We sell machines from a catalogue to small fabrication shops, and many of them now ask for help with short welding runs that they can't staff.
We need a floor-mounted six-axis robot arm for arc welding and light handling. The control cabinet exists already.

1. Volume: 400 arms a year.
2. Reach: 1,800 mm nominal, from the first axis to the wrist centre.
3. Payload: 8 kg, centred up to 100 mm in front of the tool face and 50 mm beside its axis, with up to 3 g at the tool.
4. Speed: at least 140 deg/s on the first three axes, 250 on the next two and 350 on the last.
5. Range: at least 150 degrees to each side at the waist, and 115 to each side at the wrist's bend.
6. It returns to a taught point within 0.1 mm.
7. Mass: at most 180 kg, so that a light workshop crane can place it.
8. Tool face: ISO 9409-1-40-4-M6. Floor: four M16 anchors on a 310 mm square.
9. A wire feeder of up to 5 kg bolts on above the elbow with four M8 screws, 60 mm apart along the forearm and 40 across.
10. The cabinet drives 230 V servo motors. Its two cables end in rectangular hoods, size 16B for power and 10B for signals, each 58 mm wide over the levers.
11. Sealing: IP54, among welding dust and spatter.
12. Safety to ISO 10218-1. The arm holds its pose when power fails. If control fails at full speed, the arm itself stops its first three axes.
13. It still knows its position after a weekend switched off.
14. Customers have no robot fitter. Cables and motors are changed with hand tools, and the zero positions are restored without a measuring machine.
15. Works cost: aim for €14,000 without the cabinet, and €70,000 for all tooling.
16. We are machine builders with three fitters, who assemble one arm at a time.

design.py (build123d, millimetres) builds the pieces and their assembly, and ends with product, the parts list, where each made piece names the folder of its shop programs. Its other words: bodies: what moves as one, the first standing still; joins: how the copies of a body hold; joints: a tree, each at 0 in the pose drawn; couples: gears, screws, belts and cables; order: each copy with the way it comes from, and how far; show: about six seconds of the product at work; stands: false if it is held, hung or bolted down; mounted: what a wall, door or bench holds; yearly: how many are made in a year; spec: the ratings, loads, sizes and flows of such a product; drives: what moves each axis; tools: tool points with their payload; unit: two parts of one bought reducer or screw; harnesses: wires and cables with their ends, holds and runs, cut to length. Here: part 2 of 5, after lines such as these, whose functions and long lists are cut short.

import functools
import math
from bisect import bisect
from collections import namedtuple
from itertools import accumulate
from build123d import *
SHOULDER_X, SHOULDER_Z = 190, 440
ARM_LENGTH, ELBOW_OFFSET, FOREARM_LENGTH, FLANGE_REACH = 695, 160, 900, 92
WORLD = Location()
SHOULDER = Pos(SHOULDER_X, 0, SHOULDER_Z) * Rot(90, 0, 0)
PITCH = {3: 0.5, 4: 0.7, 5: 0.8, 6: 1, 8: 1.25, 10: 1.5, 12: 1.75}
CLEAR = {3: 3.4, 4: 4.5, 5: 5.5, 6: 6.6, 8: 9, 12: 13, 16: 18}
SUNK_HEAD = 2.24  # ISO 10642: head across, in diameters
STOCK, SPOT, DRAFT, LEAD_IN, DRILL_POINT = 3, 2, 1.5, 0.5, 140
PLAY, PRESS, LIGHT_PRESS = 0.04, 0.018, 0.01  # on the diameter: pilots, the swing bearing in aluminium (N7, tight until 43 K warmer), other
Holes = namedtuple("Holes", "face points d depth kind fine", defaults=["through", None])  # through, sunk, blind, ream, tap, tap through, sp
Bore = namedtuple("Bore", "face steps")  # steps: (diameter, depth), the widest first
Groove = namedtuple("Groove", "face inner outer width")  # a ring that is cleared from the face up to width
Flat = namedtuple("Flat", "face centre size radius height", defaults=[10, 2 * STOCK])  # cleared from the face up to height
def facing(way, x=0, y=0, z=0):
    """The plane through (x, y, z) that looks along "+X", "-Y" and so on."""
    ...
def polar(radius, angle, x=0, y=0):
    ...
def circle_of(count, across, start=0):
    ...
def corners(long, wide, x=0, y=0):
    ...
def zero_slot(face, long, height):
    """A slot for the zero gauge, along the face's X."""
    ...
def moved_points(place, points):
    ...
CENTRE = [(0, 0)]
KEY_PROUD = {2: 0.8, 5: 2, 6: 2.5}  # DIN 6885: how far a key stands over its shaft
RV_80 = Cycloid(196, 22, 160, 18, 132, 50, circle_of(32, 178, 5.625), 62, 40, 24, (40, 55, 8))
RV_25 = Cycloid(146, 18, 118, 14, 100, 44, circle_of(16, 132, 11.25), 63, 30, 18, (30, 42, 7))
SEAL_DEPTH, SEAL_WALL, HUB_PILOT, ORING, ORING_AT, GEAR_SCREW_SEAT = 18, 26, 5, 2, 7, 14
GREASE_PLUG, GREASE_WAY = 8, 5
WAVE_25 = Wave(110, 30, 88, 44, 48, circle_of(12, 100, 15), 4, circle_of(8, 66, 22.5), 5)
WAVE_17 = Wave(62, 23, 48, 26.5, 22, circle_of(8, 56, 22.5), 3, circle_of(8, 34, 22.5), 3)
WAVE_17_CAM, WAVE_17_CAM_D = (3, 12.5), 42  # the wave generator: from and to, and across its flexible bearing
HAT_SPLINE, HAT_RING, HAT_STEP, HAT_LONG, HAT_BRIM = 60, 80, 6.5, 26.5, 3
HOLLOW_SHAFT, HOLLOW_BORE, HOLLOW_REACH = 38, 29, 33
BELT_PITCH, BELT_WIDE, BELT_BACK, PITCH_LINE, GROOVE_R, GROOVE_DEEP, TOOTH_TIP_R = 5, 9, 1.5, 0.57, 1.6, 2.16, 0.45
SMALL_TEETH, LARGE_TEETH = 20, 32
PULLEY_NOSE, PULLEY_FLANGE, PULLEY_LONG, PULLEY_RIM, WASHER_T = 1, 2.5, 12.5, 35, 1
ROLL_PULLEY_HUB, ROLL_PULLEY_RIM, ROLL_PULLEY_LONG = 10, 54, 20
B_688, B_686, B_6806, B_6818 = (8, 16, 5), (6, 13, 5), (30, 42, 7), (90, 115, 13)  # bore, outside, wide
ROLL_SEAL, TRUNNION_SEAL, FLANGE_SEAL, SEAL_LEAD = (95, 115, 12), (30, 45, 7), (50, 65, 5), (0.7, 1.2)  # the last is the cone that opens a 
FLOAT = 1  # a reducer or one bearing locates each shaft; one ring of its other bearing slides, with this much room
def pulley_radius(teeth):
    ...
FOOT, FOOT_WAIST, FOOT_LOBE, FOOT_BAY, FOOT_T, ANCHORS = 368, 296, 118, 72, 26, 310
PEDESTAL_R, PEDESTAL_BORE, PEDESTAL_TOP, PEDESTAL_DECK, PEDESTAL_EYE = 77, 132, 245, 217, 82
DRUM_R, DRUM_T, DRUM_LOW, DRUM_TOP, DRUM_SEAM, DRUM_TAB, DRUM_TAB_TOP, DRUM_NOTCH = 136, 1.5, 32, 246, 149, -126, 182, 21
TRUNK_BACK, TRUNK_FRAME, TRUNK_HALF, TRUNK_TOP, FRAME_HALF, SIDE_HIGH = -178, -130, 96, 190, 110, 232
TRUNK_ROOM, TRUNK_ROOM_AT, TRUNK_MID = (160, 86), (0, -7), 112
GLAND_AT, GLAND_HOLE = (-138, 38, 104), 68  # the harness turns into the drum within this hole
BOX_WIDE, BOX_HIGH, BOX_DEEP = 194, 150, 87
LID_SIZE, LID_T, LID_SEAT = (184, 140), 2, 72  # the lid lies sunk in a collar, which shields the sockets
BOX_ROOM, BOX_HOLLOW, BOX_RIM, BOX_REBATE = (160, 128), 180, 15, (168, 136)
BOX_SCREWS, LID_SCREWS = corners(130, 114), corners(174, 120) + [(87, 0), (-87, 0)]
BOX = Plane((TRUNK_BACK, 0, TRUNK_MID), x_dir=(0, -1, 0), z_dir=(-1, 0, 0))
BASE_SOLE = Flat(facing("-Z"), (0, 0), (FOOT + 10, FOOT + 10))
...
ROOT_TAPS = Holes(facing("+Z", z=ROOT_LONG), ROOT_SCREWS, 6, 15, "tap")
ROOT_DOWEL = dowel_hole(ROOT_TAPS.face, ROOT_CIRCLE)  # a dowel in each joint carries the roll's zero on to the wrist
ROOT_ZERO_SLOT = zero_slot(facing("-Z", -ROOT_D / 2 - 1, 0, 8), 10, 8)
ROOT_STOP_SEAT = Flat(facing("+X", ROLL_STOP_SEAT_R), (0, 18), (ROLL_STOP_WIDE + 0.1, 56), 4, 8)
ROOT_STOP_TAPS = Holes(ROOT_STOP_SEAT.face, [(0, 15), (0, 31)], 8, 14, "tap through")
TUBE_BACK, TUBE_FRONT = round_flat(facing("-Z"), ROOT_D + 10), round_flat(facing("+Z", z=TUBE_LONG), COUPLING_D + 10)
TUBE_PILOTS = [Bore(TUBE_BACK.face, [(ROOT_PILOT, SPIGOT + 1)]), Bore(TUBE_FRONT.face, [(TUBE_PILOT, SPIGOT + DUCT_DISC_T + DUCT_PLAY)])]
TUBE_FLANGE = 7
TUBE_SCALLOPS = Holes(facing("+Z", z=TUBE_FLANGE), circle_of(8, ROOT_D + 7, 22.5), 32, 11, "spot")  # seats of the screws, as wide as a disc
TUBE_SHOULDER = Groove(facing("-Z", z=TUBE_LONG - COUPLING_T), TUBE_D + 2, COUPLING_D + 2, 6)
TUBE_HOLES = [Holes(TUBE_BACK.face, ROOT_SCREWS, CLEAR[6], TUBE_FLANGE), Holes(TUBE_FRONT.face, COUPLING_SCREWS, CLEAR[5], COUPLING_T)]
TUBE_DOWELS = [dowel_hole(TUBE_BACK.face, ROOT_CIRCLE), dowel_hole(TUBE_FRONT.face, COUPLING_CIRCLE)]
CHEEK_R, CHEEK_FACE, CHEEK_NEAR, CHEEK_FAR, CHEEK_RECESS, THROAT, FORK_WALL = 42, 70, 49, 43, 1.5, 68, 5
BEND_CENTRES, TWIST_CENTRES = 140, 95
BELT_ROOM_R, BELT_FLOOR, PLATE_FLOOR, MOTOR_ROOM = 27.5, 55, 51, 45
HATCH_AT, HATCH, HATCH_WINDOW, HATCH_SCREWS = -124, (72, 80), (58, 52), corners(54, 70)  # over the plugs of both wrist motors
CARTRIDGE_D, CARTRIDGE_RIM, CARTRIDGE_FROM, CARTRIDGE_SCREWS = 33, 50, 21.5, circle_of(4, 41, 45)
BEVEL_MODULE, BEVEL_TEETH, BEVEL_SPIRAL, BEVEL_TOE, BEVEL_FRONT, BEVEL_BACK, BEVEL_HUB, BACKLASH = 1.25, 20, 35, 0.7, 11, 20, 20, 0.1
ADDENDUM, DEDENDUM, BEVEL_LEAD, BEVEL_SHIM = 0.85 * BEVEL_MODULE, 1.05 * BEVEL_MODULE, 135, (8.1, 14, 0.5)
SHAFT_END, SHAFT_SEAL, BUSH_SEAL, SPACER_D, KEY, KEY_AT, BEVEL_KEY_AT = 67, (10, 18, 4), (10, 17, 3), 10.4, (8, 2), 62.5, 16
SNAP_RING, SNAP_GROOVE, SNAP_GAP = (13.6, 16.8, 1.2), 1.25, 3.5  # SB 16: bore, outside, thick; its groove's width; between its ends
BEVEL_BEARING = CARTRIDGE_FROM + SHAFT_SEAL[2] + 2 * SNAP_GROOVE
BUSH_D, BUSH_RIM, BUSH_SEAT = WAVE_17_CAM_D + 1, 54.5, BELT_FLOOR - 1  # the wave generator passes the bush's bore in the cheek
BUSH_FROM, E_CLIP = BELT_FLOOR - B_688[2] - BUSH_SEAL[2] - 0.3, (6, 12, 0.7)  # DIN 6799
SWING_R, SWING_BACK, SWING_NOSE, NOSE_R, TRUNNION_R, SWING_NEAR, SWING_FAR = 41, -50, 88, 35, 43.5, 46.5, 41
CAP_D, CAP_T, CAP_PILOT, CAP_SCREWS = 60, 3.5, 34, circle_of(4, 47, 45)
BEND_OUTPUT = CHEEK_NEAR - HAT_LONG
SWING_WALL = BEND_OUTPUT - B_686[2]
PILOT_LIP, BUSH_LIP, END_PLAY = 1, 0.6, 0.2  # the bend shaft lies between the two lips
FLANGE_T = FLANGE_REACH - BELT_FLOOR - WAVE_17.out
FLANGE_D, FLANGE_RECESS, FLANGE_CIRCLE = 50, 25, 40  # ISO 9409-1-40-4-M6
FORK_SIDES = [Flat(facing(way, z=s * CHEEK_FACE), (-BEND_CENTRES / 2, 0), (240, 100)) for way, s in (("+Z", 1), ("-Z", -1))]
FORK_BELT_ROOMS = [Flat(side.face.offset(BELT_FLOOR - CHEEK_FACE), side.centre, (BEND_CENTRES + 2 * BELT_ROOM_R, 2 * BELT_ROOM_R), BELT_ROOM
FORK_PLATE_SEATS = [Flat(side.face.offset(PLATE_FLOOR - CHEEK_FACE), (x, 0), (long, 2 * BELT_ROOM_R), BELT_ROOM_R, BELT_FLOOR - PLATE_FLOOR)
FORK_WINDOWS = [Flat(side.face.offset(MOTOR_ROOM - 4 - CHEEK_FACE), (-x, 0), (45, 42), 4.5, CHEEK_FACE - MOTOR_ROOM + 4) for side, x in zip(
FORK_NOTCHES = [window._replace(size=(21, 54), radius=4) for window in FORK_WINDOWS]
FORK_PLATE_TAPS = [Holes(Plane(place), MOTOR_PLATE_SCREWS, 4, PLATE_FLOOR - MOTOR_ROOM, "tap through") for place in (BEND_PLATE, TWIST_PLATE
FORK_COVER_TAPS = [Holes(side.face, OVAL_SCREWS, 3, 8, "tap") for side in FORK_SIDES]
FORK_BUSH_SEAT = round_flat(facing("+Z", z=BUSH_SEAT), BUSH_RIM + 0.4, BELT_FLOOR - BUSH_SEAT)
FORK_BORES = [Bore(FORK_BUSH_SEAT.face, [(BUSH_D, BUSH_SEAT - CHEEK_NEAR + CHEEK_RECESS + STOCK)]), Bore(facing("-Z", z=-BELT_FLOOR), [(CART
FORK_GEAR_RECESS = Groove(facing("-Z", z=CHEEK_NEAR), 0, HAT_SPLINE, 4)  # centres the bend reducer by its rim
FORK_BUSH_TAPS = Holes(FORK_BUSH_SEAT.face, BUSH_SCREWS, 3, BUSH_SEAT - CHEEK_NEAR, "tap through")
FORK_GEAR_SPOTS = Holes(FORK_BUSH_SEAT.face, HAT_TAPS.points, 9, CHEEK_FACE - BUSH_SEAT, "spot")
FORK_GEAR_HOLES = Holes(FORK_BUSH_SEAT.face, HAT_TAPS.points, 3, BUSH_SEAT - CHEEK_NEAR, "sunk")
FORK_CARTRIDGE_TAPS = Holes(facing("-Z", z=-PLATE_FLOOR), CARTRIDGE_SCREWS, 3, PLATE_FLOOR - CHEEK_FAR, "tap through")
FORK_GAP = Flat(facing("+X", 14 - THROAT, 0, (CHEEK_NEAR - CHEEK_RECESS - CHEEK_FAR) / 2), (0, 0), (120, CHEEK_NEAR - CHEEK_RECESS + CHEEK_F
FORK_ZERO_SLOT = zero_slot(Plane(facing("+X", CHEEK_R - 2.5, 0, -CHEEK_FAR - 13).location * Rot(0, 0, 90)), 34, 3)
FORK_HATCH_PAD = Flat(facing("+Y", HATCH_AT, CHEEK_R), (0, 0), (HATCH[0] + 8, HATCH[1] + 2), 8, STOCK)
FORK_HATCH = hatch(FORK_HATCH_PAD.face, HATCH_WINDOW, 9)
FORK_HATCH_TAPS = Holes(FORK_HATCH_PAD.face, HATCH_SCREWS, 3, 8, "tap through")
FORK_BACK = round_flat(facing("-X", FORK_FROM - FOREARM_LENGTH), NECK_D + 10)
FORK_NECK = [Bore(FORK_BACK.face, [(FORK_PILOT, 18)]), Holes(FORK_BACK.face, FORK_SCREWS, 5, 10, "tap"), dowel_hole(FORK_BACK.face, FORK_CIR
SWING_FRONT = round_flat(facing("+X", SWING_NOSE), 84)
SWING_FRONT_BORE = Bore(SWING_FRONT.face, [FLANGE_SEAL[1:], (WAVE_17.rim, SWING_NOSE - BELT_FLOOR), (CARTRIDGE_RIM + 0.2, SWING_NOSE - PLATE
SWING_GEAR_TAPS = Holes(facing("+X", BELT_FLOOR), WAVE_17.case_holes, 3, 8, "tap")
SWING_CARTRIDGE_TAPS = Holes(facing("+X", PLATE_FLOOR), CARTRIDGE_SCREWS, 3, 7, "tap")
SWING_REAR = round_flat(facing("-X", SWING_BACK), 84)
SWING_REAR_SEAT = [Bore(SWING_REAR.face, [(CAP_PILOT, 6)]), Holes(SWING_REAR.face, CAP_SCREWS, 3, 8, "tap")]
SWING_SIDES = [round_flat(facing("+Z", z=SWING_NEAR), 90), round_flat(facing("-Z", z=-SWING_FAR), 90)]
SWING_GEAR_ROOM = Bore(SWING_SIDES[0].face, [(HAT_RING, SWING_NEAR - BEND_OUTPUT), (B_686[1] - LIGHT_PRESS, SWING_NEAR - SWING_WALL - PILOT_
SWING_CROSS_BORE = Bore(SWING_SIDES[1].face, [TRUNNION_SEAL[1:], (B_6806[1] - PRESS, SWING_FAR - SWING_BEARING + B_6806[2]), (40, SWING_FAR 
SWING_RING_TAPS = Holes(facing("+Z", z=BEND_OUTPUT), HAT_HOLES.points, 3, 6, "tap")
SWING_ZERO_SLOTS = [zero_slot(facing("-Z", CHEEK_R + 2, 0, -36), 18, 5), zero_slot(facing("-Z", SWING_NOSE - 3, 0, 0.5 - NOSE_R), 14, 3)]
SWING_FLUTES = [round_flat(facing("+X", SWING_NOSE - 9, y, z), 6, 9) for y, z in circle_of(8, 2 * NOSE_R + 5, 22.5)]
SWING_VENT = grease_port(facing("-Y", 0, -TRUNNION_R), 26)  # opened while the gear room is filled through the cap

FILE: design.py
CAP_FILLER = Holes(facing("+Z", z=CAP_T), CENTRE, GREASE_PLUG, CAP_T + SPIGOT, "tap through")
FLANGE_ZERO_SLOT = zero_slot(Plane(Rot(0, 0, -90) * Pos(FLANGE_D / 2 + 2, 0, FLANGE_T - 3)), 10, 3)
CARTRIDGE_HOLES = Holes(facing("+Z", z=BELT_FLOOR), CARTRIDGE_SCREWS, 3, BELT_FLOOR - PLATE_FLOOR, "sunk")
CARTRIDGE_GROOVE = Groove(facing("-Z", z=BEVEL_BEARING), 0, SNAP_RING[1], SNAP_GROOVE)
CAP_HOLES = Holes(facing("+Z", z=CAP_T), CAP_SCREWS, CLEAR[3], CAP_T)
FLANGE_HOLES = [Holes(facing("+Z", z=6), WAVE_17.out_holes, 6, FLANGE_T - 6, "spot"), Holes(facing("+Z", z=6), WAVE_17.out_holes, CLEAR[3], 6),
                Holes(facing("+Z", z=FLANGE_T), circle_of(4, FLANGE_CIRCLE, 45), 6, FLANGE_T, "tap through"), Holes(facing("+Z", z=FLANGE_T), [(FLANGE_CIRCLE / 2, 0)], 6, 6, "ream")]


# ================================================================ modelling steps
def outline(points, plane=Plane.XY):
    """A sketch through corners (x, y) or (x, y, radius)."""
    with BuildSketch(plane) as sketch:
        Polygon(*[p[:2] for p in points], align=None)
        for x, y, radius in (p for p in points if len(p) == 3):
            fillet(sketch.vertices().sort_by_distance((x, y, 0))[0], radius)
    return sketch.sketch


def pad(plane, centre, size, radius):
    """A sketch of a rectangle with round corners: a slot or a circle at the largest radius."""
    with BuildSketch(plane) as sketch, Locations(centre):
        if 2 * radius >= max(size):
            Circle(radius)
        elif 2 * radius >= min(size):
            SlotOverall(max(size), min(size), rotation=90 * (size[1] > size[0]))
        else:
            RectangleRounded(*size, radius)
    return sketch.sketch


def teardrop(plane, large, small, distance, angle=0):
    """A sketch of two circles and their common tangents."""
    tangent = math.degrees(math.acos((large - small) / distance))
    tail = polar(distance, angle)
    with BuildSketch(plane) as sketch:
        with BuildLine():
            head = ThreePointArc(*[polar(large, angle + a) for a in (tangent, 180, -tangent)])
            end = ThreePointArc(*[polar(small, angle + a, *tail) for a in (-tangent, 0, tangent)])
            Line(head @ 1, end @ 0)
            Line(end @ 1, head @ 0)
        make_face()
    return sketch.sketch


def sector(plane, inner, outer, start, end):
    """A sketch of a part of a ring, with round corners."""
    with BuildSketch(plane) as sketch:
        with BuildLine():
            arcs = [CenterArc((0, 0), radius, start, end - start) for radius in (inner, outer)]
            Line(arcs[0] @ 0, arcs[1] @ 0)
            Line(arcs[0] @ 1, arcs[1] @ 1)
        make_face()
        fillet(sketch.vertices(), 6)
    return sketch.sketch


def turned(profile, plane=Plane.XY, mode=Mode.ADD):
    """Revolves corners (radius, height) or (radius, height, fillet) about the plane's Z."""
    section = Plane(plane.origin, x_dir=plane.x_dir, z_dir=-plane.y_dir)
    return revolve(outline(profile, section), Axis(plane.origin, plane.z_dir), mode=mode)


def ring(bore, outside, low, high):
    """The profile of a plain ring or disc."""
    return [(bore / 2, low), (outside / 2, low), (outside / 2, high), (bore / 2, high)]


def drafted(sketch, up, down=0, edge=0, angle=DRAFT):
    """A cast boss: the sketch lies on the parting, and the boss narrows to each side and has rounded edges."""
    normal = sketch.faces()[0].normal_at()
    with BuildPart() as boss:
        for way, height in ((normal, up), (-normal, down)):
            if height:
                with BuildPart() as half:
                    extrude(sketch, height, dir=way)
                    walls = [face for face in half.faces() if abs(face.normal_at().dot(way)) < 0.5]
                    draft(walls, Plane(sketch.faces()[0].center(), z_dir=way), angle)
                    if 0 < edge < height:
                        fillet(half.faces().sort_by(Axis((0, 0, 0), way))[-1].edges(), edge)
    return boss.part


def tapered(plan, low, high, edge):
    """A cast plate that lies across the parting y = 0 and thins toward both sides."""
    drop = FOOT * math.tan(math.radians(1.2))
    with BuildPart() as plate:
        extrude(plan, high + drop, dir=(0, 0, 1))
        extrude(outline([(-FOOT, low - drop), (FOOT / 2, low + drop / 2), (FOOT / 2, high - drop / 2), (-FOOT, high + drop)], Plane.YZ), FOOT, both=True, mode=Mode.INTERSECT)
        fillet(plate.edges().filter_by(Axis.Z, reverse=True), edge)
        split(bisect_by=Plane.ZX)
        mirror(about=Plane.ZX)
    return plate.part


def section(z, x0, x1, half, fullness):
    """A closed outline at height z, from x0 to x1 and half to each side; fullness 2 is an ellipse. It leans in from y = 0, for draft."""
    edges, lean = [], half * math.tan(math.radians(DRAFT))
    for side in (1, -1):
        turns = [k * math.pi / 400 for k in range(401)]
        rise = [math.sin(t) ** (2 / fullness) if 0 < k < 400 else 0 for k, t in enumerate(turns)]
        fine = [Vector((x0 + x1) / 2 + ((x1 - x0) / 2 - lean * r) * math.copysign(abs(math.cos(t)) ** (2 / fullness), math.cos(t)), side * half * r, z) for t, r in zip(turns, rise)]
        run = [0, *accumulate((b - a).length for a, b in zip(fine, fine[1:]))]
        spots = [(bisect(run, run[-1] * k / 12) - 1, run[-1] * k / 12) for k in range(1, 12)]
        points = [fine[0], *(fine[i] + (fine[i + 1] - fine[i]) * ((s - run[i]) / (run[i + 1] - run[i])) for i, s in spots), fine[-1]]
        edges.append(Edge.make_spline(points, [Vector(-lean, way * side * half).normalized() * (run[-1] / 12) for way in (1, -1)], parameters=list(range(13)), scale=False))
    return Wire(edges)


def sculpted(rows, count=22):
    """A smooth solid through rows of sections, taken at even steps on curves that never overshoot them."""
    steps = [math.hypot(b[0] - a[0], max(abs(v - u) for u, v in zip(a[1:4], b[1:4]))) for a, b in zip(rows, rows[1:])]
    rates = [[(v - u) / h for u, v in zip(a, b)] for a, b, h in zip(rows, rows[1:], steps)]
    slopes = [rates[0], *([2 * p * q / (p + q) if p * q > 0 else 0 for p, q in zip(a, b)] for a, b in zip(rates, rates[1:])), rates[-1]]
    starts, sections = [0, *accumulate(steps)], []
    for s in (starts[-1] * i / (count - 1) for i in range(count)):
        k = min(bisect(starts, s), len(steps)) - 1
        t, h = (s - starts[k]) / steps[k], steps[k]
        sections.append(section(*[(1 + 2 * t) * (1 - t) ** 2 * a + t * (1 - t) ** 2 * h * p + t * t * (3 - 2 * t) * b + t * t * (t - 1) * h * q
                                  for a, b, p, q in zip(rows[k], rows[k + 1], slopes[k], slopes[k + 1])]))
    return Solid.make_loft(sections)


def tap_drill(feature):
    """Diameter and full depth of the hole that is drilled for a tap or a reamer."""
    if feature.kind == "ream":
        return feature.d - 0.2, feature.depth + 1
    pitch = feature.fine or PITCH[feature.d]
    return feature.d - pitch, feature.depth + 2 * pitch


def hole_profile(feature):
    r, depth = feature.d / 2, feature.depth
    if feature.kind == "spot":
        return ring(0, feature.d, 0, depth)
    if feature.kind == "sunk":
        head, shank = SUNK_HEAD * r + 0.1, CLEAR[feature.d] / 2
        return [(0, 0), (head, 0), (shank, shank - head), (shank, -depth), (0, -depth)]
    if feature.kind in ("tap", "ream"):
        core, full = tap_drill(feature)
        return [(0, 0), (r, 0), (r, -depth), (core / 2, -depth), (core / 2, -full), (0, -full - core / 2 / math.tan(math.radians(DRILL_POINT / 2)))]
    return ring(0, feature.d, -depth, 0)


def lead_ins(bore):
    """The mouth of a bore has a lead-in, and so has each step that leaves room for the chamfer mill."""
    return [True, *[wide - narrow > 20 for (wide, _), (narrow, _) in zip(bore.steps, bore.steps[1:])]]


def bore_profile(feature):
    points, top = [(0, 0)], 0
    for (d, depth), led in zip(feature.steps, lead_ins(feature)):
        points += [(d / 2 + LEAD_IN, -top), (d / 2, -top - LEAD_IN)] if led else [(d / 2, -top)]
        points.append((d / 2, -depth))
        top = depth
    return points + [(0, -top)]


def machine(*features):
    """Cuts flats, bores, grooves and holes from the part that is being built."""
    for feature in features:
        if isinstance(feature, Flat):
            extrude(pad(*feature[:4]), feature.height, dir=feature.face.z_dir, mode=Mode.SUBTRACT)
        elif isinstance(feature, Bore):
            turned(bore_profile(feature), feature.face, Mode.SUBTRACT)
        elif isinstance(feature, Groove):
            turned(ring(feature.inner, feature.outer, 0, feature.width), feature.face, Mode.SUBTRACT)
        else:
            cutter = turned(hole_profile(feature), mode=Mode.PRIVATE)
            add([place * cutter for place in seats(feature)], mode=Mode.SUBTRACT)


def seats(holes, above=0, frame=WORLD):
    """The place of each hole, or of a screw's head that bears so far above it."""
    return [frame * holes.face.location * Pos(x, y, above) for x, y in holes.points]


# ================================================================ castings: the outer body, its cored rooms, the machined piece
@functools.cache
def base_body():
    half, waist = FOOT / 2, FOOT_WAIST / 2
    side = [(half, -half, 30), (half, -FOOT_LOBE, 40), (waist, -FOOT_BAY, 50), (waist, FOOT_BAY, 50), (half, FOOT_LOBE, 40)]
    plan = [(*moved_points(Rot(0, 0, turn), [(x, y)])[0], r) for turn in range(0, 360, 90) for x, y, r in side]
    sole, inside = Plane.XY.offset(-STOCK), DRUM_R - 12
    with BuildPart() as base:
        # cable trunk and the rear wall of the drum, hollowed for the cable loop
        add(drafted(pad(Plane.XY.offset(12), (-120, 0), (62, 2 * TRUNK_HALF + 12), 8), TRUNK_TOP - 12, edge=4, angle=1))
        add(drafted(sector(Plane.XY.offset(TRUNK_TOP - 12), 100, DRUM_R + 1, 137, 223), DRUM_TOP + STOCK - TRUNK_TOP + 12, angle=1))
        add(drafted(pad(Plane.XY.offset(12), (-98, 0), (28, 2 * TRUNK_HALF + 14), 8), DRUM_TOP + STOCK - 12, angle=1))  # the wall's cheeks, on which the covers close
        turned([(0, -STOCK), (inside, -STOCK), (inside + 4.5, DISC_LOW), (0, DISC_LOW)], mode=Mode.SUBTRACT)
        # frame for the connection box, flared into the foot
        frame = [(FRAME_HALF + 26, -STOCK), (FRAME_HALF + 25, FOOT_T + 8, 2), (FRAME_HALF + 3, FOOT_T + 9, 18), (FRAME_HALF, TRUNK_TOP, 8)]
        with BuildPart():
            extrude(outline(frame + [(-p[0], *p[1:]) for p in frame[::-1]], Plane.YZ), FOOT, dir=(-1, 0, 0))
            taper = [(TRUNK_BACK - 5.2, -STOCK), (TRUNK_FRAME + 1.5, -STOCK), (TRUNK_FRAME - 2, TRUNK_TOP), (TRUNK_BACK - 1.7, TRUNK_TOP)]
            extrude(outline(taper, Plane.XZ), FOOT, both=True, mode=Mode.INTERSECT)
        add(drafted(outline(plan, sole), FOOT_T + STOCK, edge=4))
        turned([(0, 10), (PEDESTAL_R + 18, 10), (PEDESTAL_R + 18, FOOT_T - 1), (PEDESTAL_R + 4, FOOT_T + 2, 10), (PEDESTAL_R, PEDESTAL_TOP + STOCK), (0, PEDESTAL_TOP + STOCK)])
    return base.part


def base_rooms(past=1):
    """The pedestal's bore, the way through the trunk and a pocket under it; all run out by past."""
    with BuildPart() as bore:
        r, top = PEDESTAL_BORE / 2, PEDESTAL_TOP + STOCK + past
        turned([(0, -STOCK - past), (r + 3, -STOCK - past), (r + 3, FOOT_T), (r, PEDESTAL_DECK - SPOT, 3), (PEDESTAL_EYE / 2, PEDESTAL_DECK - SPOT), (PEDESTAL_EYE / 2, top), (0, top)])
    with BuildPart() as way:
        extrude(pad(BOX.offset(STOCK + past), TRUNK_ROOM_AT, TRUNK_ROOM, 12), 90 + past, dir=(1, 0, 0))
        # a wall shuts the trunk off from the drum; the harness passes it in a grommet
        turned(ring(0, 2 * DRUM_R + 2, 0, TRUNK_TOP), mode=Mode.SUBTRACT)
        turned(ring(0, GLAND_HOLE + 10, -50, STOCK), BASE_GLAND_PAD.face, Mode.SUBTRACT)
        turned(ring(0, GLAND_HOLE - 2 * STOCK, -46, 2 * STOCK), BASE_GLAND_PAD.face)
    return [bore.part, way.part, drafted(pad(Plane.XY, (-151, 0), (30, 2 * TRUNK_HALF), 10), 42, STOCK + 4 + past, edge=4)]


def make_base():
    with BuildPart() as base:
        add(base_body())
        add(base_rooms(), mode=Mode.SUBTRACT)
        machine(BASE_SOLE, BASE_ANCHORS, BASE_DOWELS, BASE_LIFTING)
        machine(BASE_TOP, BASE_PILOT, BASE_DECK, BASE_HUB, BASE_RING_GROOVE, *BASE_GREASE_OUT, BASE_ANCHOR_SPOTS, BASE_LOOP_PAD, BASE_LOOP_TAPS)
        machine(BASE_STOP_SEAT, BASE_STOP_TAPS, BASE_WALL_TOP, BASE_LINER_SEAT, BASE_ZERO_HOLE, BASE_BOND_PAD, BASE_BOND_TAP)
        machine(BASE_BACK, BASE_BOX_TAPS, BASE_EARTH_TAP, BASE_GLAND_PAD, BASE_GLAND, *BASE_SIDES, *BASE_SIDE_TAPS)
    return base.part


def box_body():
    return drafted(pad(Plane.XY.offset(BOX_DEEP / 2), (0, 0), (BOX_WIDE, BOX_HIGH - 0.5), 4), BOX_DEEP / 2 + STOCK, BOX_DEEP / 2 + STOCK, angle=1)


def box_rooms(past=1):
    """Open at both ends, hollowed behind the lid's rim, with four ears for its screws."""
    with BuildPart() as room:
        extrude(pad(Plane.XY.offset(-STOCK - past), (0, 0), BOX_ROOM, 8), BOX_DEEP + 2 * (STOCK + past))
        extrude(pad(Plane.XY.offset(BOX_RIM / 2), (0, 0), (BOX_HOLLOW, BOX_ROOM[1] - 1), 8), LID_SEAT - 1.5 * BOX_RIM)
        extrude(pad(Plane.XY.offset(LID_SEAT + STOCK), (0, 0), (BOX_HOLLOW, BOX_REBATE[1]), 8), BOX_DEEP - LID_SEAT + past)
        for x, y in BOX_SCREWS:
            extrude(pad(Plane.XY.offset(-STOCK), (x, y + math.copysign(8, y)), (16, 32), 8), STOCK + BOX_RIM + SPOT, mode=Mode.SUBTRACT)
    return [room.part]


def make_connection_box():
    with BuildPart() as box:
        add(box_body())
        add(box_rooms(), mode=Mode.SUBTRACT)
        machine(*BOX_FACES, BOX_HOLES, BOX_SPOTS, BOX_LID_SEAT, BOX_GASKET_SEAT, BOX_TAPS)
    return box.part


@functools.cache
def turret_body():
    side, back = Plane(SHOULDER), RV_80.motor_gap - RING_FACE
    with BuildPart() as bell:
        add(sculpted(BELL))
        extrude(outline([*BOWL_EDGE, (110, 540), (-130, 540)], Plane.XZ), 100, both=True, mode=Mode.SUBTRACT)
        fillet(bell.edges(Select.NEW), 4)
    with BuildPart() as shoulder:
        # the ring and its web
        with BuildSketch(side) as web:
            Circle(RING_R + 1)
            add(outline([(-150, -172), (-50, -172), (-40, -112, 40), polar(RING_R, 285), polar(RING_R + 0.5, 138), (-150, -40)]))
        add(drafted(web.sketch, RING_FACE - 2, back - 2, edge=5))
        add(drafted(pad(side, (0, 0), (2 * RING_R - 2, 2 * RING_R - 2), RING_R - 1), RING_FACE + STOCK, back + STOCK, angle=1))
    with BuildPart() as turret:
        add(bell.part)
        add(shoulder.part)
        fillet(turret.edges(Select.NEW), 10)
        add(tapered(pad(Plane.XY, (0, 0), (2 * DISC_R, 2 * DISC_R), DISC_R), DISC_LOW + 0.5, DISC_TOP + 4, 3))
        turned([(0, DISC_LOW - 7), (DISC_R - 24, DISC_LOW - 7), (DISC_R - 20, DISC_LOW + 6), (0, DISC_LOW + 6)])
        extrude(outline([(-DISC_R, DISC_LOW - 2), (0, DISC_LOW - 6), (DISC_R, DISC_LOW - 2), (0, 0)], Plane.YZ), DISC_R, both=True, mode=Mode.SUBTRACT)
        add(tapered(outline([(50, -134, 10), (118, -96, 40), (155, -30, 60), (155, 30, 60), (118, 96, 40), (50, 134, 10), (40, 0, 10)]), DISC_TOP - 9, DISC_TOP + 23, 4))
        x, r, z = BELL_LEDGE
        turned([(0, z - 50), (r - 12, z - 50), (r, z, 4), (r - 20, z + 8), (0, z + 8)], facing("+Z", x))
        # stop sector, zero lug, waist stop lug, pads
        add(drafted(sector(side, RING_R - 6, SECTOR_R + 2, SECTOR_FROM - 1, SECTOR_TO + 1), SECTOR_FACE, 6, edge=2))
        add(drafted(pad(side, (-ZERO_LUG_BACK, ZERO_LUG_TOP + STOCK - SHOULDER_Z - 20), (32, 40), 3), 24, 14, edge=2))
        (near, far), (half, root), (inner, outer, tip) = WAIST_LUG, WAIST_LUG_ROOT, WAIST_LUG_TIP
        add(drafted(outline([(near - 0.5, root, 2), (far + 0.5, root, 2), (far + 0.5, WAIST_LUG_TOP, 18), (near - 0.5, WAIST_LUG_TOP, 4)], Plane.XZ), half, half, edge=1))
        with BuildPart():
            add(drafted(outline([(near, tip, 3), (far, tip, 3), (far, DISC_LOW), (near, DISC_LOW)], Plane.XZ), half, half))
            extrude(outline([(near, -inner), (far, -outer), (far, outer), (near, inner)]), DISC_LOW, dir=(0, 0, 1), mode=Mode.INTERSECT)
        add(drafted(pad(Plane.XZ, (-50, DISC_TOP + 7), (40, 30), 7), 138, 138, edge=2, angle=1))
        add(drafted(pad(Plane.XZ, BOWL_PAD_AT, BOWL_PAD, 12), BOWL_HALF, edge=2))
        add(drafted(pad(Plane.XZ, (-103, DISC_TOP + 3), (66, 20), 6), 85, 56, edge=3, angle=1))
    return turret.part


def gear_room(gear, past):
    """Profile of the cored grease room behind a cycloidal reducer, with its prints."""
    r, eye, wall = gear.pilot / 2 - STOCK, gear.sleeve / 2, SEAL_WALL - gear.motor_gap
    return [(0, STOCK + past), (r, STOCK + past), (r, wall, 3), (eye, wall), (eye, -gear.motor_gap - STOCK - past), (0, -gear.motor_gap - STOCK - past)]


def turret_rooms(past=5):
    """Grease rooms of both reducers, and the bowl of the waist motor."""
    with BuildPart() as waist:
        turned(gear_room(RV_80, 1), WAIST_GEAR)
        turned(ring(0, RV_80.rim - 2, STOCK, WAIST_SEAT - DISC_LOW + STOCK + past), WAIST_GEAR)
        pocket = [(RV_80.rim / 2 - 4, DISC_LOW - STOCK - past), (126, DISC_LOW - STOCK - past), (126, DISC_LOW), (125, WAIST_SEAT, 30), (115, 328, 5), (RV_80.rim / 2 + 3, 328, 5),
                  (RV_80.rim / 2 + 3, WAIST_SEAT - STOCK, 2), (RV_80.rim / 2 - 4, WAIST_SEAT - STOCK)]
        revolve(outline(pocket, Plane.XZ.rotated((0, 0, -36))), Axis.Z, 72)
        back, front, half = BOWL_BACK + BOWL_WALL, BOWL_FRONT - BOWL_WALL, BOWL_HALF - BOWL_WALL
        plan = [(back, -half, 50), (front, -half, 34), (front, half, 34), (back, half, 50)]
        extrude(outline(plan, Plane.XY.offset(WAIST_MOTOR_SEAT + STOCK)), 130 + past, dir=(0, 0, 1))
    with BuildPart() as shoulder:
        turned(gear_room(RV_80, past), SHOULDER_GEAR)
    return [waist.part, shoulder.part]


def make_turret():
    with BuildPart() as turret:
        add(turret_body())
        add(turret_rooms(), mode=Mode.SUBTRACT)
        machine(TURRET_SOLE, TURRET_ROOM, *TURRET_WAIST_CASE, TURRET_SLOT, TURRET_LOOP_TAPS, TURRET_RIM_HOLES, TURRET_ZERO_HOLE, *TURRET_GREASE_IN[0], *TURRET_GREASE_IN[1])
        machine(TURRET_ZERO_FLAT, TURRET_ZERO_SLOT, TURRET_BOWL_FLOOR, *TURRET_WAIST_MOTOR, TURRET_HOLDER_PAD, TURRET_HOLDER_TAP, TURRET_CLIP_PAD, TURRET_CLIP_TAP)
        machine(TURRET_RING_FACE, *TURRET_SHOULDER_CASE, TURRET_SECTOR_TAPS, TURRET_RING_BACK, *TURRET_SHOULDER_MOTOR)
    return turret.part


def arm_arc_centre(to_hub, to_tip):
    """Centre of an edge of the arm that lies so far from the two pivots."""
    x = (to_hub ** 2 - to_tip ** 2 + ARM_LENGTH ** 2) / (2 * ARM_LENGTH)
    return Vector(x, -math.sqrt(to_hub ** 2 - x ** 2))


def arm_outline(inset):
    """Two hubs, a convex back and a hollow belly, all tangent."""
    hub, tip = Vector(0, 0), Vector(ARM_LENGTH, 0)
    back, belly = arm_arc_centre(BACK_R - HUB_R, BACK_R - TIP_R), arm_arc_centre(BELLY_R + HUB_R, BELLY_R + TIP_R)
    with BuildSketch(Plane.XY.offset(ARM_PARTING)) as sketch:
        with BuildLine():
            upper = ThreePointArc(*[back + (p - back).normalized() * (BACK_R - inset) for p in (hub, tip / 2, tip)])
            lower = ThreePointArc(*[belly + (p - belly).normalized() * (BELLY_R + inset) for p in (hub, tip / 2, tip)])
            ThreePointArc(upper @ 0, (inset - HUB_R, 0), lower @ 0)
            ThreePointArc(upper @ 1, (ARM_LENGTH + TIP_R - inset, 0), lower @ 1)
        make_face()
    return sketch.sketch

@functools.cache
def arm_body():
    with BuildPart() as arm:
        add(drafted(arm_outline(0), ARM_OUT - ARM_PARTING, ARM_PARTING - ARM_IN, edge=ARM_EDGE))
        # long facets that fade out toward the hubs, on the back and on the belly
        extrude(outline([(80, ARM_OUT + 1), (120, ARM_OUT - 13), (120, ARM_OUT + 1)], Plane(Rot(0, 0, -1.2) * Plane.YZ.location)), ARM_LENGTH, mode=Mode.SUBTRACT)
        turned([(670, ARM_OUT + 1), (630, ARM_OUT + 1), (630, ARM_OUT - 17)], facing("+Z", 369, -652), Mode.SUBTRACT)
        for x, r in ((0, HUB_R - 12), (ARM_LENGTH, TIP_R - 12)):
            add(drafted(pad(facing("-Z", x, 0, ARM_IN + 1), (0, 0), (2 * r, 2 * r), r), ARM_IN + 1 - ARM_SEAT + STOCK, angle=10))
        for lug in STOP_LUGS:
            spare = math.degrees((lug.back - 2 * STOCK - SPOT) / lug.radius)
            root = sector(facing("+Z", lug.x, 0, ARM_IN + ARM_WALL - 1), lug.radius - lug.wide / 2 - 1, lug.radius + lug.wide / 2 + 1, lug.ends[0] + spare, lug.ends[1] - spare)
            add(drafted(root, 0, ARM_IN + ARM_WALL - 1 - BUFFER_FLOOR + lug.high, edge=1))
        for centre in PLATE_AT:
            add(drafted(pad(Plane.XY.offset(ARM_OUT - 2), centre, (PLATE[1] + 4, PLATE[0] + 4), PLATE[1] / 2 + 2), PLATE_SEAT - ARM_OUT + 2 + STOCK, angle=15))
    return arm.part


def arm_rooms(past=1):
    """The hollow for the conduit, which opens in a pocket at each hub."""
    with BuildPart() as room:
        add(drafted(arm_outline(ARM_WALL), ARM_OUT - ARM_WALL - ARM_PARTING, ARM_PARTING - ARM_IN - ARM_WALL, edge=16))
        extrude(pad(Plane.XY, (ARM_LENGTH / 2, 0), (ARM_LENGTH - 130, 300), 1), ARM_OUT, mode=Mode.INTERSECT)
        for x, r, window in ((0, HUB_R, SHOULDER_WINDOW), (ARM_LENGTH, TIP_R, ELBOW_WINDOW)):
            turned(ring(0, 2 * r + 4, 0, POCKET_FLOOR + 2), facing("+Z", x), Mode.SUBTRACT)
            extrude(teardrop(facing("+Z", x, 0, POCKET_FLOOR + 2), *window), ARM_OUT - POCKET_FLOOR - 2 + past, dir=(0, 0, 1))
    return [room.part]


def make_lower_arm():
    with BuildPart() as arm:
        add(arm_body())
        add(arm_rooms(), mode=Mode.SUBTRACT)
        fillet(arm.edges(Select.NEW), 1)
        machine(ARM_DRAINS, ARM_GATE_FLAT, *ARM_HUB_FACES, *ARM_PILOTS, *ARM_RING_GROOVES, *ARM_BUFFER_SEATS, *ARM_BUFFER_TAPS, *ARM_ZERO_SLOTS, *ARM_HANDHOLES)
        machine(*ARM_FLOORS, *ARM_HUB_HOLES, ARM_GREASE_OUT, *ARM_BRACKET_SEATS, *ARM_BRACKET_TAPS, ARM_EARTH_TAP, *ARM_PADS, *ARM_PAD_HOLES)
    return arm.part


@functools.cache
def elbow_body():
    axis, front = facing("+X", 0, ELBOW_OFFSET), BARREL_FRONT + STOCK
    with BuildPart() as elbow:
        # barrel of the roll drive with its collar, and the cable chamber behind it
        turned([(0, BARREL_BACK - 6), (BARREL_R + 2, BARREL_BACK - 2, 6), (BARREL_R + 2, BARREL_STEP, 2), (BARREL_R, BARREL_STEP + 2, 2),
                (BARREL_R, COLLAR_FROM - 2, 2), (COLLAR_R, COLLAR_FROM, 2), (COLLAR_R, front - 1), (0, front + 2)], axis)
        turned([(0, CHAMBER_BACK - STOCK - 2), (CHAMBER_R, CHAMBER_BACK - STOCK + 1), (CHAMBER_R, CHAMBER_FRONT, 4), (0, CHAMBER_FRONT + 4)], facing("+X", 0, CHAMBER_Y))
        fillet(elbow.edges(Select.NEW), 4)
        # neck and boss of the elbow reducer
        neck = [(-56, 50), (70, -25), (90, 30, 80), (110, 150), (80, 186), (51, 186), (24, 122, 150)]
        add(drafted(outline(neck), NECK_NEAR, NECK_FAR, edge=6))
        add(drafted(outline(NECK_WEB), ENTRY_SEAT - 2, edge=2))
        turned(NECK_HAUNCH, facing("-Z", *NECK_HAUNCH_AT))
        add(drafted(pad(Plane.XY, (0, 0), (2 * BOSS_R, 2 * BOSS_R), BOSS_R), ELBOW_GEAR.origin.Z + STOCK, STOCK - ELBOW_BACK.face.origin.Z, edge=4))
        # belt case, the pad of its cover, and its gusset
        case = [(ROLL_MOTOR_Y - BELT_CASE_R - 2, 0), (ROLL_MOTOR_Y - BELT_CASE_R + 1, ROLL_MOTOR_Z - BELT_CASE_R, 28), (ROLL_MOTOR_Y + 34, ROLL_MOTOR_Z - BELT_CASE_R, 36),
                (ELBOW_OFFSET + 44, -44), (ELBOW_OFFSET, 40), (ROLL_MOTOR_Y, 34)]
        with BuildPart() as belt_case:
            extrude(outline(case, Plane.YZ.offset(ROLL_MOTOR_SEAT - 10)), 70, dir=(1, 0, 0))
            add(drafted(pad(Plane.XY, ((ROLL_MOTOR_SEAT - 5 + BELT_CASE_FRONT) / 2, 140), (BELT_CASE_FRONT - ROLL_MOTOR_SEAT + 5, 220), 5), 60, 110), mode=Mode.INTERSECT)
        add(drafted(pad(ELBOW_BELT_PAD.face.offset(-44), (0, 0), [s + 2 for s in BELT_COVER], 8), 44 + STOCK))
        add(drafted(outline([(60, -10), (100, 36, 90), (BELT_CASE_FRONT - 2, 70), (BELT_CASE_FRONT - 2, 84), (165, 96), (60, 110)]), 12, 6, edge=3))
        # stop sector, feeder ribs, zero tab, pads for the conduit
        add(drafted(sector(Plane.XY, BOSS_R - 6, ELBOW_SECTOR[0] + 2, ELBOW_SECTOR[1] - 1, ELBOW_SECTOR[2] + 1), ELBOW_SECTOR[3], 4, edge=2))
        for x in FEEDER_RIBS:
            add(drafted(pad(Plane.XY, (x, FEEDER_TOP + STOCK - 36), (FEEDER_RIB[0], 72), 4), *FEEDER_RIB[1:], edge=2))
        add(drafted(pad(Plane.XY, ((COLLAR_FROM + front) / 2 + 0.5, ELBOW_OFFSET - COLLAR_TAB + 14), (front - COLLAR_FROM - 3, 28), 3), 12, 12, edge=2))
        add(drafted(pad(Plane.XY, ELBOW_ENTRY_PAD.centre, (53, 50), 5), ENTRY_SEAT + STOCK))
        add(drafted(pad(ELBOW_HOLDER_PAD.face.offset(-20), (0, 0), (36, 36), 18), 20 + STOCK))
    return elbow.part


def elbow_rooms(past=1):
    """Cable chamber, belt case and roll drive's room in one core, the elbow reducer's grease room, and a pocket in the neck."""
    with BuildPart() as roll:
        r, end = WAVE_25.rim / 2 - STOCK, BARREL_FRONT + STOCK + 2 + past
        turned([(0, 96), (31, 96), (31, 103), (60, 103, 4), (60, 120, 4), (40, 120), (40, ROLL_GEAR_SEAT + STOCK), (r, ROLL_GEAR_SEAT + STOCK), (r, end), (0, end)], facing("+X", 0, ELBOW_OFFSET))
        start = CHAMBER_BACK - STOCK - 2 - past
        turned([(0, start), (CHAMBER_BORE / 2, start), (CHAMBER_BORE / 2, CHAMBER_FRONT - 8, 2), (0, CHAMBER_FRONT - 8)], facing("+X", 0, CHAMBER_Y - 1))
        turned(ring(0, 54, 88, 107), facing("+X", 0, ELBOW_OFFSET + 11))  # the way of the wrist's harness
        extrude(pad(ELBOW_BRIDGE_SEAT.face.offset(SPOT), ELBOW_BRIDGE_SEAT.centre, (16, BRIDGE_WIDE), 4), 8, dir=(1, 0, 0), mode=Mode.SUBTRACT)
        extrude(teardrop(facing("+X", ROLL_MOTOR_SEAT + 9, ELBOW_OFFSET), 42, 28, ROLL_CENTRES, ROLL_MOTOR_ANGLE), 27, dir=(1, 0, 0))
    with BuildPart() as grease:
        turned(gear_room(RV_25, past), ELBOW_GEAR)
    pocket = [(6, 83, 5), (34, 79, 30), (60, 63, 10), (76, 63, 10), (76, 104, 14), (32, 104, 20)]
    return [roll.part, grease.part, drafted(outline(pocket), NECK_NEAR - 12, NECK_FAR + 4 + past, edge=3)]


def make_elbow_housing():
    with BuildPart() as elbow:
        add(elbow_body())
        add(elbow_rooms(), mode=Mode.SUBTRACT)
        machine(ELBOW_FACE, *ELBOW_CASE, ELBOW_SECTOR_TAPS, ELBOW_SECTOR_PIN, ELBOW_ENTRY_PAD, ELBOW_ENTRY_TAPS, *ELBOW_ZERO_SLOTS, *ELBOW_GREASE_IN)
        machine(ELBOW_FEEDER_SEAT, ELBOW_FEEDER_TAPS, ELBOW_BELT_PAD, *ELBOW_BELT_WINDOW, ELBOW_BELT_TAPS, ELBOW_BRIDGE_SEAT, ELBOW_BRIDGE_TAPS)
        machine(ELBOW_BACK, *ELBOW_MOTOR, ELBOW_HOLDER_PAD, ELBOW_HOLDER_TAP, ELBOW_GLAND_PAD, ELBOW_GLAND_TAPS)
        machine(ELBOW_FRONT, ELBOW_ROLL_BORE, ELBOW_ROLL_TAPS, ELBOW_REAR, ELBOW_GASKET_SEAT, ELBOW_REAR_TAPS, ELBOW_ROLL_PAD, *ELBOW_ROLL_MOTOR)
    return elbow.part


def tube_body():
    r, shoulder = TUBE_D / 2, TUBE_LONG - COUPLING_T
    with BuildPart() as tube:
        turned([(0, -STOCK - 2), (ROOT_D / 2, -1.6), (ROOT_D / 2, TUBE_FLANGE, 2), (r, 26, 40), (r, shoulder - STOCK, 2), (COUPLING_D / 2, shoulder - 1.6),
                (COUPLING_D / 2, TUBE_LONG + 1.6), (0, TUBE_LONG + STOCK + 2)])
    return tube.part


def tube_rooms(past=1):
    with BuildPart() as room:
        r, start, end = TUBE_BORE / 2, -STOCK - 2 - past, TUBE_LONG + STOCK + 2 + past
        turned([(0, start), (r + 10, start), (r + 10, 10, 5), (r, 26, 30), (r, end), (0, end)])
    return [room.part]


def make_forearm_tube():
    with BuildPart() as tube:
        add(tube_body())
        add(tube_rooms(), mode=Mode.SUBTRACT)
        machine(TUBE_BACK, TUBE_FRONT, *TUBE_PILOTS, *TUBE_HOLES, *TUBE_DOWELS, TUBE_SCALLOPS, TUBE_SHOULDER)
    return tube.part


def oval(radius):
    return pad(Plane.XY, (-BEND_CENTRES / 2, 0), (BEND_CENTRES + 2 * radius, 2 * radius), radius)


def throat_outline(grow, back):
    """The fork's body seen from the side: its nose is bevelled so that the hand can bend 130 degrees."""
    return [(-THROAT + grow, -21 - grow / 3, 8), (-THROAT + grow, 21 + grow / 3, 8), (-THROAT - 42 + grow, 71 + grow / 3), (back, 71), (back, -71), (-THROAT - 42 + grow, -71 - grow / 3)]


@functools.cache
def fork_body():
    with BuildPart() as fork:
        add(drafted(oval(CHEEK_R + 1.5), CHEEK_FACE + 2, CHEEK_FACE + 2, edge=12))
        turned([(0, STOCK + 1), (NECK_D / 2, STOCK - 1), (NECK_D / 2, -44), (0, -44)], FORK_BACK.face.rotated((90, 0, 0)))
        fillet(fork.edges(Select.NEW), 10)
        add(drafted(pad(Plane.XY, (HATCH_AT, CHEEK_R + STOCK - 8), (HATCH[0] + 4, 16), 2), HATCH[1] / 2, HATCH[1] / 2))
        for side in (1, -1):
            add(drafted(Pos(0, 0, side * (CHEEK_FACE + STOCK)) * oval(BELT_ROOM_R - 2), *[CHEEK_FACE - BELT_FLOOR] * 2, edge=3, angle=3), mode=Mode.SUBTRACT)
    return fork.part


def fork_rooms(past=1):
    """The room of the two wrist motors, with its openings to the neck and to both cheeks, and the gap for the hand."""
    r = CHEEK_R - FORK_WALL
    with BuildPart() as room:
        extrude(pad(Plane.XY, (-100, 0), (136, 2 * r), 26), MOTOR_ROOM, both=True)
        extrude(outline(throat_outline(-FORK_WALL + 0.5, -200)), MOTOR_ROOM, both=True, mode=Mode.INTERSECT)
        turned(ring(0, WIRE_WAY, -30, STOCK + 1 + past), FORK_BACK.face)
        for window in FORK_WINDOWS:
            extrude(pad(window.face, window.centre, (38, 36), 8), CHEEK_FACE - MOTOR_ROOM + 6 + past, dir=window.face.z_dir)
    with BuildPart() as gap:
        extrude(outline(throat_outline(0, 70), Plane.XY.offset(2 - CHEEK_FAR)), CHEEK_NEAR - CHEEK_RECESS + CHEEK_FAR - 4, dir=(0, 0, 1))
    return [room.part, gap.part]


def make_wrist_fork():
    with BuildPart() as fork:
        add(fork_body())
        add(fork_rooms(), mode=Mode.SUBTRACT)
        machine(*FORK_SIDES, *FORK_BELT_ROOMS, *FORK_PLATE_SEATS, *FORK_WINDOWS, *FORK_NOTCHES, FORK_GAP, FORK_BUSH_SEAT, *FORK_BORES, FORK_BACK, *FORK_NECK)
        machine(*FORK_PLATE_TAPS, *FORK_COVER_TAPS, FORK_GEAR_RECESS, FORK_GEAR_SPOTS, FORK_GEAR_HOLES, FORK_BUSH_TAPS, FORK_CARTRIDGE_TAPS)
        machine(FORK_ZERO_SLOT, FORK_HATCH_PAD, *FORK_HATCH, FORK_HATCH_TAPS)
    return fork.part


@functools.cache
def swing_body():
    with BuildPart() as swing:
        turned([(0, SWING_BACK - 4), (CAP_D / 2 + 1, SWING_BACK - 2), (SWING_R - 1, SWING_BACK + 11, 10), (SWING_R - 1, 36, 80), (NOSE_R + 1.5, 58, 80),
                (NOSE_R + 1, SWING_NOSE - 4, 10), (NOSE_R - 0.5, SWING_NOSE + 2), (0, SWING_NOSE + 4)], facing("+X"))
        add(drafted(pad(Plane.XY, (0, 0), (2 * TRUNNION_R, 2 * TRUNNION_R), TRUNNION_R), SWING_NEAR + 2, SWING_FAR + 2))
        turned([(0, BEND_OUTPUT + 4), (HAT_RING / 2 - 4, BEND_OUTPUT + 4, 3), (HAT_RING / 2 - 3, SWING_NEAR + 3), (0, SWING_NEAR + 3)], mode=Mode.SUBTRACT)
    return swing.part


def swing_rooms(past=1):
    with BuildPart() as room:
        start, end, r = SWING_BACK - 4 - past, SWING_NOSE + 4 + past, WAVE_17.rim / 2 - STOCK
        turned([(0, start), (14, start), (14, BELT_FLOOR + STOCK), (r, BELT_FLOOR + STOCK), (r, end), (0, end)], facing("+X"))
        turned([(0, -SWING_FAR - 2 - past), (17.5, -SWING_FAR - 2 - past), (17.5, SWING_WALL - 2.5, 3), (0, SWING_WALL - 2.5)])
    return [room.part]


def make_swing_housing():
    with BuildPart() as swing:
        add(swing_body())
        add(swing_rooms(), mode=Mode.SUBTRACT)
        machine(SWING_FRONT, SWING_FRONT_BORE, SWING_GEAR_TAPS, SWING_CARTRIDGE_TAPS, SWING_REAR, *SWING_REAR_SEAT)
        machine(*SWING_SIDES, SWING_GEAR_ROOM, SWING_CROSS_BORE, SWING_RING_TAPS, *SWING_ZERO_SLOTS, *SWING_VENT, *SWING_FLUTES)
    return swing.part


# ================================================================ turned pieces
def root_profile():
    r, spigot, duct = ROOT_D / 2, (ROOT_PILOT - PLAY) / 2, (DUCT_D + DUCT_PLAY) / 2
    outside = [(r - 1, 0), (r, 1), (r, ROOT_LONG - LEAD_IN), (r - LEAD_IN, ROOT_LONG), (spigot, ROOT_LONG), *lead(spigot, ROOT_LONG + SPIGOT)]
    inside = [*lead(SHAFT_PILOT / 2, 0, -1, 1), (SHAFT_PILOT / 2, SPIGOT + 0.2), (duct, SPIGOT + 0.2), (duct, ROOT_FLOOR - 2), (duct + 2, ROOT_FLOOR),
              (ROOT_BORE / 2, ROOT_FLOOR), *lead(ROOT_BORE / 2, ROOT_LONG + SPIGOT, 1, 1)]
    return outside, inside


def sleeve_profile():
    r, spigot, pilot = SLEEVE_D / 2, (TUBE_PILOT - PLAY) / 2, (FORK_PILOT - PLAY) / 2
    outside = [*lead(spigot, -SPIGOT, -1), (spigot, 0), *lead(COUPLING_D / 2, 0, -1), (COUPLING_D / 2, COUPLING_T, 5), (r, COUPLING_T + 13, 24),
               (r, SLEEVE_LONG - 24, 30), (NECK_D / 2, SLEEVE_LONG - 14, 15), *lead(NECK_D / 2, SLEEVE_LONG), (pilot, SLEEVE_LONG), *lead(pilot, SLEEVE_LONG + SPIGOT)]
    inside = [*lead(SLEEVE_BORE / 2, -SPIGOT, -1, 1), (SLEEVE_BORE / 2, SLEEVE_LONG - SLEEVE_FLOOR), *lead(WIRE_WAY / 2, SLEEVE_LONG - SLEEVE_FLOOR, -1, 1), *lead(WIRE_WAY / 2, SLEEVE_LONG + SPIGOT, 1, 1)]
    return outside, inside


def roll_shaft_profile():
    back, front, shoulder, end = (WAVE_25.recess - PLAY) / 2, (SHAFT_PILOT - PLAY) / 2, ROLL_BEARING_SEAT + B_6818[2] - SHAFT_FROM, SHAFT_LONG + SPIGOT
    seat, track = (B_6818[0] + LIGHT_PRESS) / 2, ROLL_SEAL[0] / 2
    outside = [*lead(back, -SPIGOT, -1), (back, 0), *lead(seat, 0, -1), (seat, shoulder), *lead(track, shoulder, -1),
               (track, SHAFT_LONG - 2), (track - 0.8, SHAFT_LONG), (front, SHAFT_LONG), *lead(front, end)]
    inside = [*lead(GUARD_D / 2, -SPIGOT, -1, 1), *lead(GUARD_D / 2, end + 0.2 - GUARD_FLANGE, 1, 1), (GUARD_RIM / 2 + 0.5, end + 0.2 - GUARD_FLANGE), *lead(GUARD_RIM / 2 + 0.5, end, 1, 1)]
    return outside, inside


def guard_profile():
    r, end = GUARD_D / 2 - 0.05, GUARD_END - GUARD_FROM
    outside = [*lead(r, 0, -1), (r, end - GUARD_FLANGE), (GUARD_RIM / 2, end - GUARD_FLANGE), *lead(GUARD_RIM / 2, end)]
    return outside, [(GUARD_BORE / 2 + 1.2, 0), (GUARD_BORE / 2, 2), *lead(GUARD_BORE / 2, end, 1, 1)]


def cartridge_profile():
    """The bearing behind the gear locates the shaft, between a shoulder and a snap ring; the outer ring of the other one slides."""
    r, seat, slide, lip = (CARTRIDGE_D - PLAY) / 2, (B_688[1] - LIGHT_PRESS) / 2, (B_688[1] + PLAY / 2) / 2, SHAFT_SEAL[1] / 2
    nose, step, room = (B_6806[0] - PLAY / 2) / 2, SWING_FAR + FLOAT, BELT_FLOOR - B_688[2] - FLOAT
    outside = [*seal_lead(nose, CARTRIDGE_FROM), (nose, step), *lead(r, step, -1), (r, PLATE_FLOOR), (CARTRIDGE_RIM / 2, PLATE_FLOOR), *lead(CARTRIDGE_RIM / 2, BELT_FLOOR)]
    inside = [*lead(lip, CARTRIDGE_FROM, -1, 1), (lip, CARTRIDGE_FROM + SHAFT_SEAL[2]), (seat, CARTRIDGE_FROM + SHAFT_SEAL[2]), (seat, BEVEL_BEARING + B_688[2]),
              (seat - 1, BEVEL_BEARING + B_688[2]), (seat - 1, room), (slide, room), *lead(slide, BELT_FLOOR, 1, 1)]
    return outside, inside


def bush_profile():
    """Lies sunk in the cheek, under the pulley and its belt; it carries the bend shaft's seal and bearing, and its lip takes the cam's thrust."""
    r, seat, lip, top = (BUSH_D - PLAY / 2) / 2, (B_688[1] - LIGHT_PRESS) / 2, BUSH_SEAL[1] / 2, BELT_FLOOR + BUSH_LIP
    outside = [*lead(r, BUSH_FROM, -1), (r, BUSH_SEAT), (BUSH_RIM / 2, BUSH_SEAT), (BUSH_RIM / 2, top - 0.3), (BUSH_RIM / 2 - 0.3, top)]
    inside = [*lead(lip, BUSH_FROM, -1, 1), (lip, BUSH_FROM + BUSH_SEAL[2]), (seat, BUSH_FROM + BUSH_SEAL[2]), (seat, BELT_FLOOR), (seat - 1, BELT_FLOOR), (seat - 1, top)]
    return outside, inside


def cap_profile():
    spigot = (CAP_PILOT - PLAY) / 2
    return [*lead(spigot, -SPIGOT, -1), (spigot, 0), (CAP_D / 2, 0), *lead(CAP_D / 2, CAP_T)], [(0, -SPIGOT), (0, CAP_T)]


def flange_profile():
    spigot, r = (WAVE_17.recess - PLAY) / 2, FLANGE_D / 2
    outside = [*lead(spigot, -2, -1), (spigot, 0), *seal_lead(r, 0), (r, FLANGE_T - 1.2), (r - LEAD_IN, FLANGE_T)]
    return outside, [(0, -2), (0, FLANGE_T - 6), (FLANGE_RECESS / 2, FLANGE_T - 6), *lead(FLANGE_RECESS / 2, FLANGE_T, 1, 1)]


def bend_shaft_profile():
    r, track, cam, bearing = B_688[0] / 2, BUSH_SEAL[0] / 2, CHEEK_NEAR - WAVE_17_CAM[0], BELT_FLOOR - B_688[2]
    start, shoulder = SWING_WALL + PILOT_LIP, BEND_OUTPUT + PILOT_LIP + END_PLAY
    outside = [*lead(B_686[0] / 2, start, -1), (B_686[0] / 2, shoulder), (r - 0.3, shoulder), (r, shoulder + 0.3), (r, cam), (track, cam),
               (track, bearing - 0.6), (track - 0.2, bearing), (r, bearing), *lead(r, SHAFT_END)]
    return outside, [(0, start), (0, SHAFT_END)]

def on_back_cone(height, scale=1):
    """(radius, z) of a mitre gear's back cone, so far above the pitch cone; the apex is the origin."""
    r = BEVEL_MODULE * BEVEL_TEETH / 2
    return tuple(scale * v for v in polar(height, -45, r, r))


def bevel_profile():
    r, track, start, shoulder = B_688[0] / 2, SHAFT_SEAL[0] / 2, BEVEL_FRONT + END_PLAY, BEVEL_BACK + BEVEL_SHIM[2]
    outside = [*lead(r, start, -1), (r, shoulder), (track, shoulder), (track, BEVEL_BEARING - 0.6), (track - 0.2, BEVEL_BEARING), (r, BEVEL_BEARING), *lead(r, SHAFT_END)]
    return outside, [(0, start), (0, SHAFT_END)]


def pulley_profile(bore):
    r, nose = pulley_radius(SMALL_TEETH), bore / 2 + 1.2
    outside = [(nose, 0), (nose, PULLEY_NOSE), (PULLEY_RIM / 2, PULLEY_NOSE), (PULLEY_RIM / 2, PULLEY_FLANGE), (r, PULLEY_FLANGE), (r, PULLEY_LONG)]
    return outside, [(bore / 2 + 0.3, 0), (bore / 2, 0.3), (bore / 2, PULLEY_LONG)]


def roll_pulley_profile():
    r, teeth = pulley_radius(LARGE_TEETH), ROLL_PULLEY_LONG - ROLL_PULLEY_HUB
    return [(r, 0), (r, teeth), (ROLL_PULLEY_RIM / 2, teeth), *lead(ROLL_PULLEY_RIM / 2, ROLL_PULLEY_LONG)], [*lead(HOLLOW_SHAFT / 2, 0, -1, 1), *lead(HOLLOW_SHAFT / 2, ROLL_PULLEY_LONG, 1, 1)]


def spacer_profile(long):
    return [(SPACER_D / 2, 0), (SPACER_D / 2, long)], [(B_688[0] / 2 + 0.1, 0), (B_688[0] / 2 + 0.1, long)]


def lead(r, z, end=1, side=-1):
    """Two corners of a lead-in at the upper (1) or lower (-1) end of a shaft (side -1) or a bore (side 1)."""
    return [(r, z - end * LEAD_IN), (r + side * LEAD_IN, z)][::end]


def seal_lead(r, z):
    """Two corners of the cone at the lower end of a seal's track."""
    return [(r - SEAL_LEAD[0], z), (r, z + SEAL_LEAD[1])]


def lathe(profile):
    """Revolves an outside and an inside line, both given with rising z."""
    outside, inside = profile
    return turned(outside + inside[::-1])


def keyseat(z):
    return Flat(facing("+X", B_688[0] / 2 + KEY_PROUD[2] - KEY[1], 0, z), (0, 0), KEY[::-1], KEY[1] / 2, KEY[1])


def keyway_top(servo):
    return servo.shaft / 2 + KEY_PROUD[servo.key] + 0.2


def cut_keyway(servo, low, high):
    extrude(outline(corners(keyway_top(servo), servo.key, keyway_top(servo) / 2), Plane.XY.offset(low)), high - low, dir=(0, 0, 1), mode=Mode.SUBTRACT)


def tooth_gap(teeth, inset=0):
    """A pulley's gap on the X axis, so far off the metal: the four ends of its three tangent arcs (tip, bottom, tip), and their radii, clockwise if negative."""
    rim = pulley_radius(teeth)
    bottom, reach, apart = Vector(rim - GROOVE_DEEP + GROOVE_R, 0), rim - TOOTH_TIP_R, GROOVE_R + TOOTH_TIP_R
    tip = Vector(polar(reach, math.degrees(math.acos((reach ** 2 + bottom.X ** 2 - apart ** 2) / (2 * reach * bottom.X)))))
    land, flank = tip * ((rim + inset) / reach), bottom + (tip - bottom) * ((GROOVE_R - inset) / apart)
    return [(land.X, land.Y), (flank.X, flank.Y), (flank.X, -flank.Y), (land.X, -land.Y)], (-TOOTH_TIP_R - inset, GROOVE_R - inset, -TOOTH_TIP_R - inset)


def cut_teeth(teeth, z):
    (start, upper, lower, end), (tip, _, _) = tooth_gap(teeth)
    rim = pulley_radius(teeth)
    with BuildSketch(Plane.XY.offset(z), mode=Mode.PRIVATE) as gap:
        with BuildLine():
            RadiusArc(start, upper, -tip)
            ThreePointArc(upper, (rim - GROOVE_DEEP, 0), lower)
            RadiusArc(lower, end, -tip)
            Polyline(end, (rim + 1, end[1]), (rim + 1, start[1]), start)
        make_face()
    cutter = extrude(gap.sketch, PULLEY_LONG - PULLEY_FLANGE, dir=(0, 0, 1), mode=Mode.PRIVATE)
    add([Rot(0, 0, 360 * k / teeth) * cutter for k in range(teeth)], mode=Mode.SUBTRACT)


def bevel_gap(scale):
    """Root, middle and tip of a tooth gap's flank, from the involute of the gear's back cone."""
    pitch, pressure = BEVEL_MODULE * BEVEL_TEETH / math.sqrt(2), math.radians(20)
    points = []
    for height in (-DEDENDUM, 0, DEDENDUM):
        angle = math.acos(min(1, pitch * math.cos(pressure) / (pitch + height)))
        half = (math.pi * BEVEL_MODULE / 2 + BACKLASH) / (2 * pitch) + math.tan(angle) - angle - math.tan(pressure) + pressure
        r, z = on_back_cone(height, scale)
        points.append(Vector(r, scale * (pitch + height) * half, z))
    return points


SHAFT_END_TAP = Holes(facing("+Z", z=SHAFT_END), CENTRE, 3, 8, "tap")
BEVEL_END_TAP = SHAFT_END_TAP._replace(face=facing("-Z", z=BEVEL_FRONT + END_PLAY))
BEND_CAM_KEY_AT = CHEEK_NEAR - sum(WAVE_17_CAM) / 2
BEND_CLIP_GROOVE = Groove(facing("-Z", z=CHEEK_NEAR - WAVE_17_CAM[1]), E_CLIP[0], E_CLIP[1], 0.75)
ROLL_PULLEY_TAPS = [Holes(Plane(Rot(0, 0, turn) * facing("+X", ROLL_PULLEY_RIM / 2, 0, ROLL_PULLEY_LONG - ROLL_PULLEY_HUB / 2).location), CENTRE, 4, 9, "tap through") for turn in (0, 90)]
BEARING_SPACER = BELT_FLOOR - BEVEL_BEARING - 2 * B_688[2]


def make_roll_shaft():
    with BuildPart() as shaft:
        lathe(roll_shaft_profile())
        machine(SHAFT_HOLES)
    return shaft.part


def make_guard_tube():  # keeps the wrist's wires off the fast hollow shaft
    with BuildPart() as tube:
        lathe(guard_profile())
    return tube.part


def make_forearm_root():
    with BuildPart() as root:
        lathe(root_profile())
        machine(ROOT_HOLES, ROOT_TAPS, ROOT_DOWEL, ROOT_ZERO_SLOT, ROOT_STOP_SEAT, ROOT_STOP_TAPS)
    return root.part
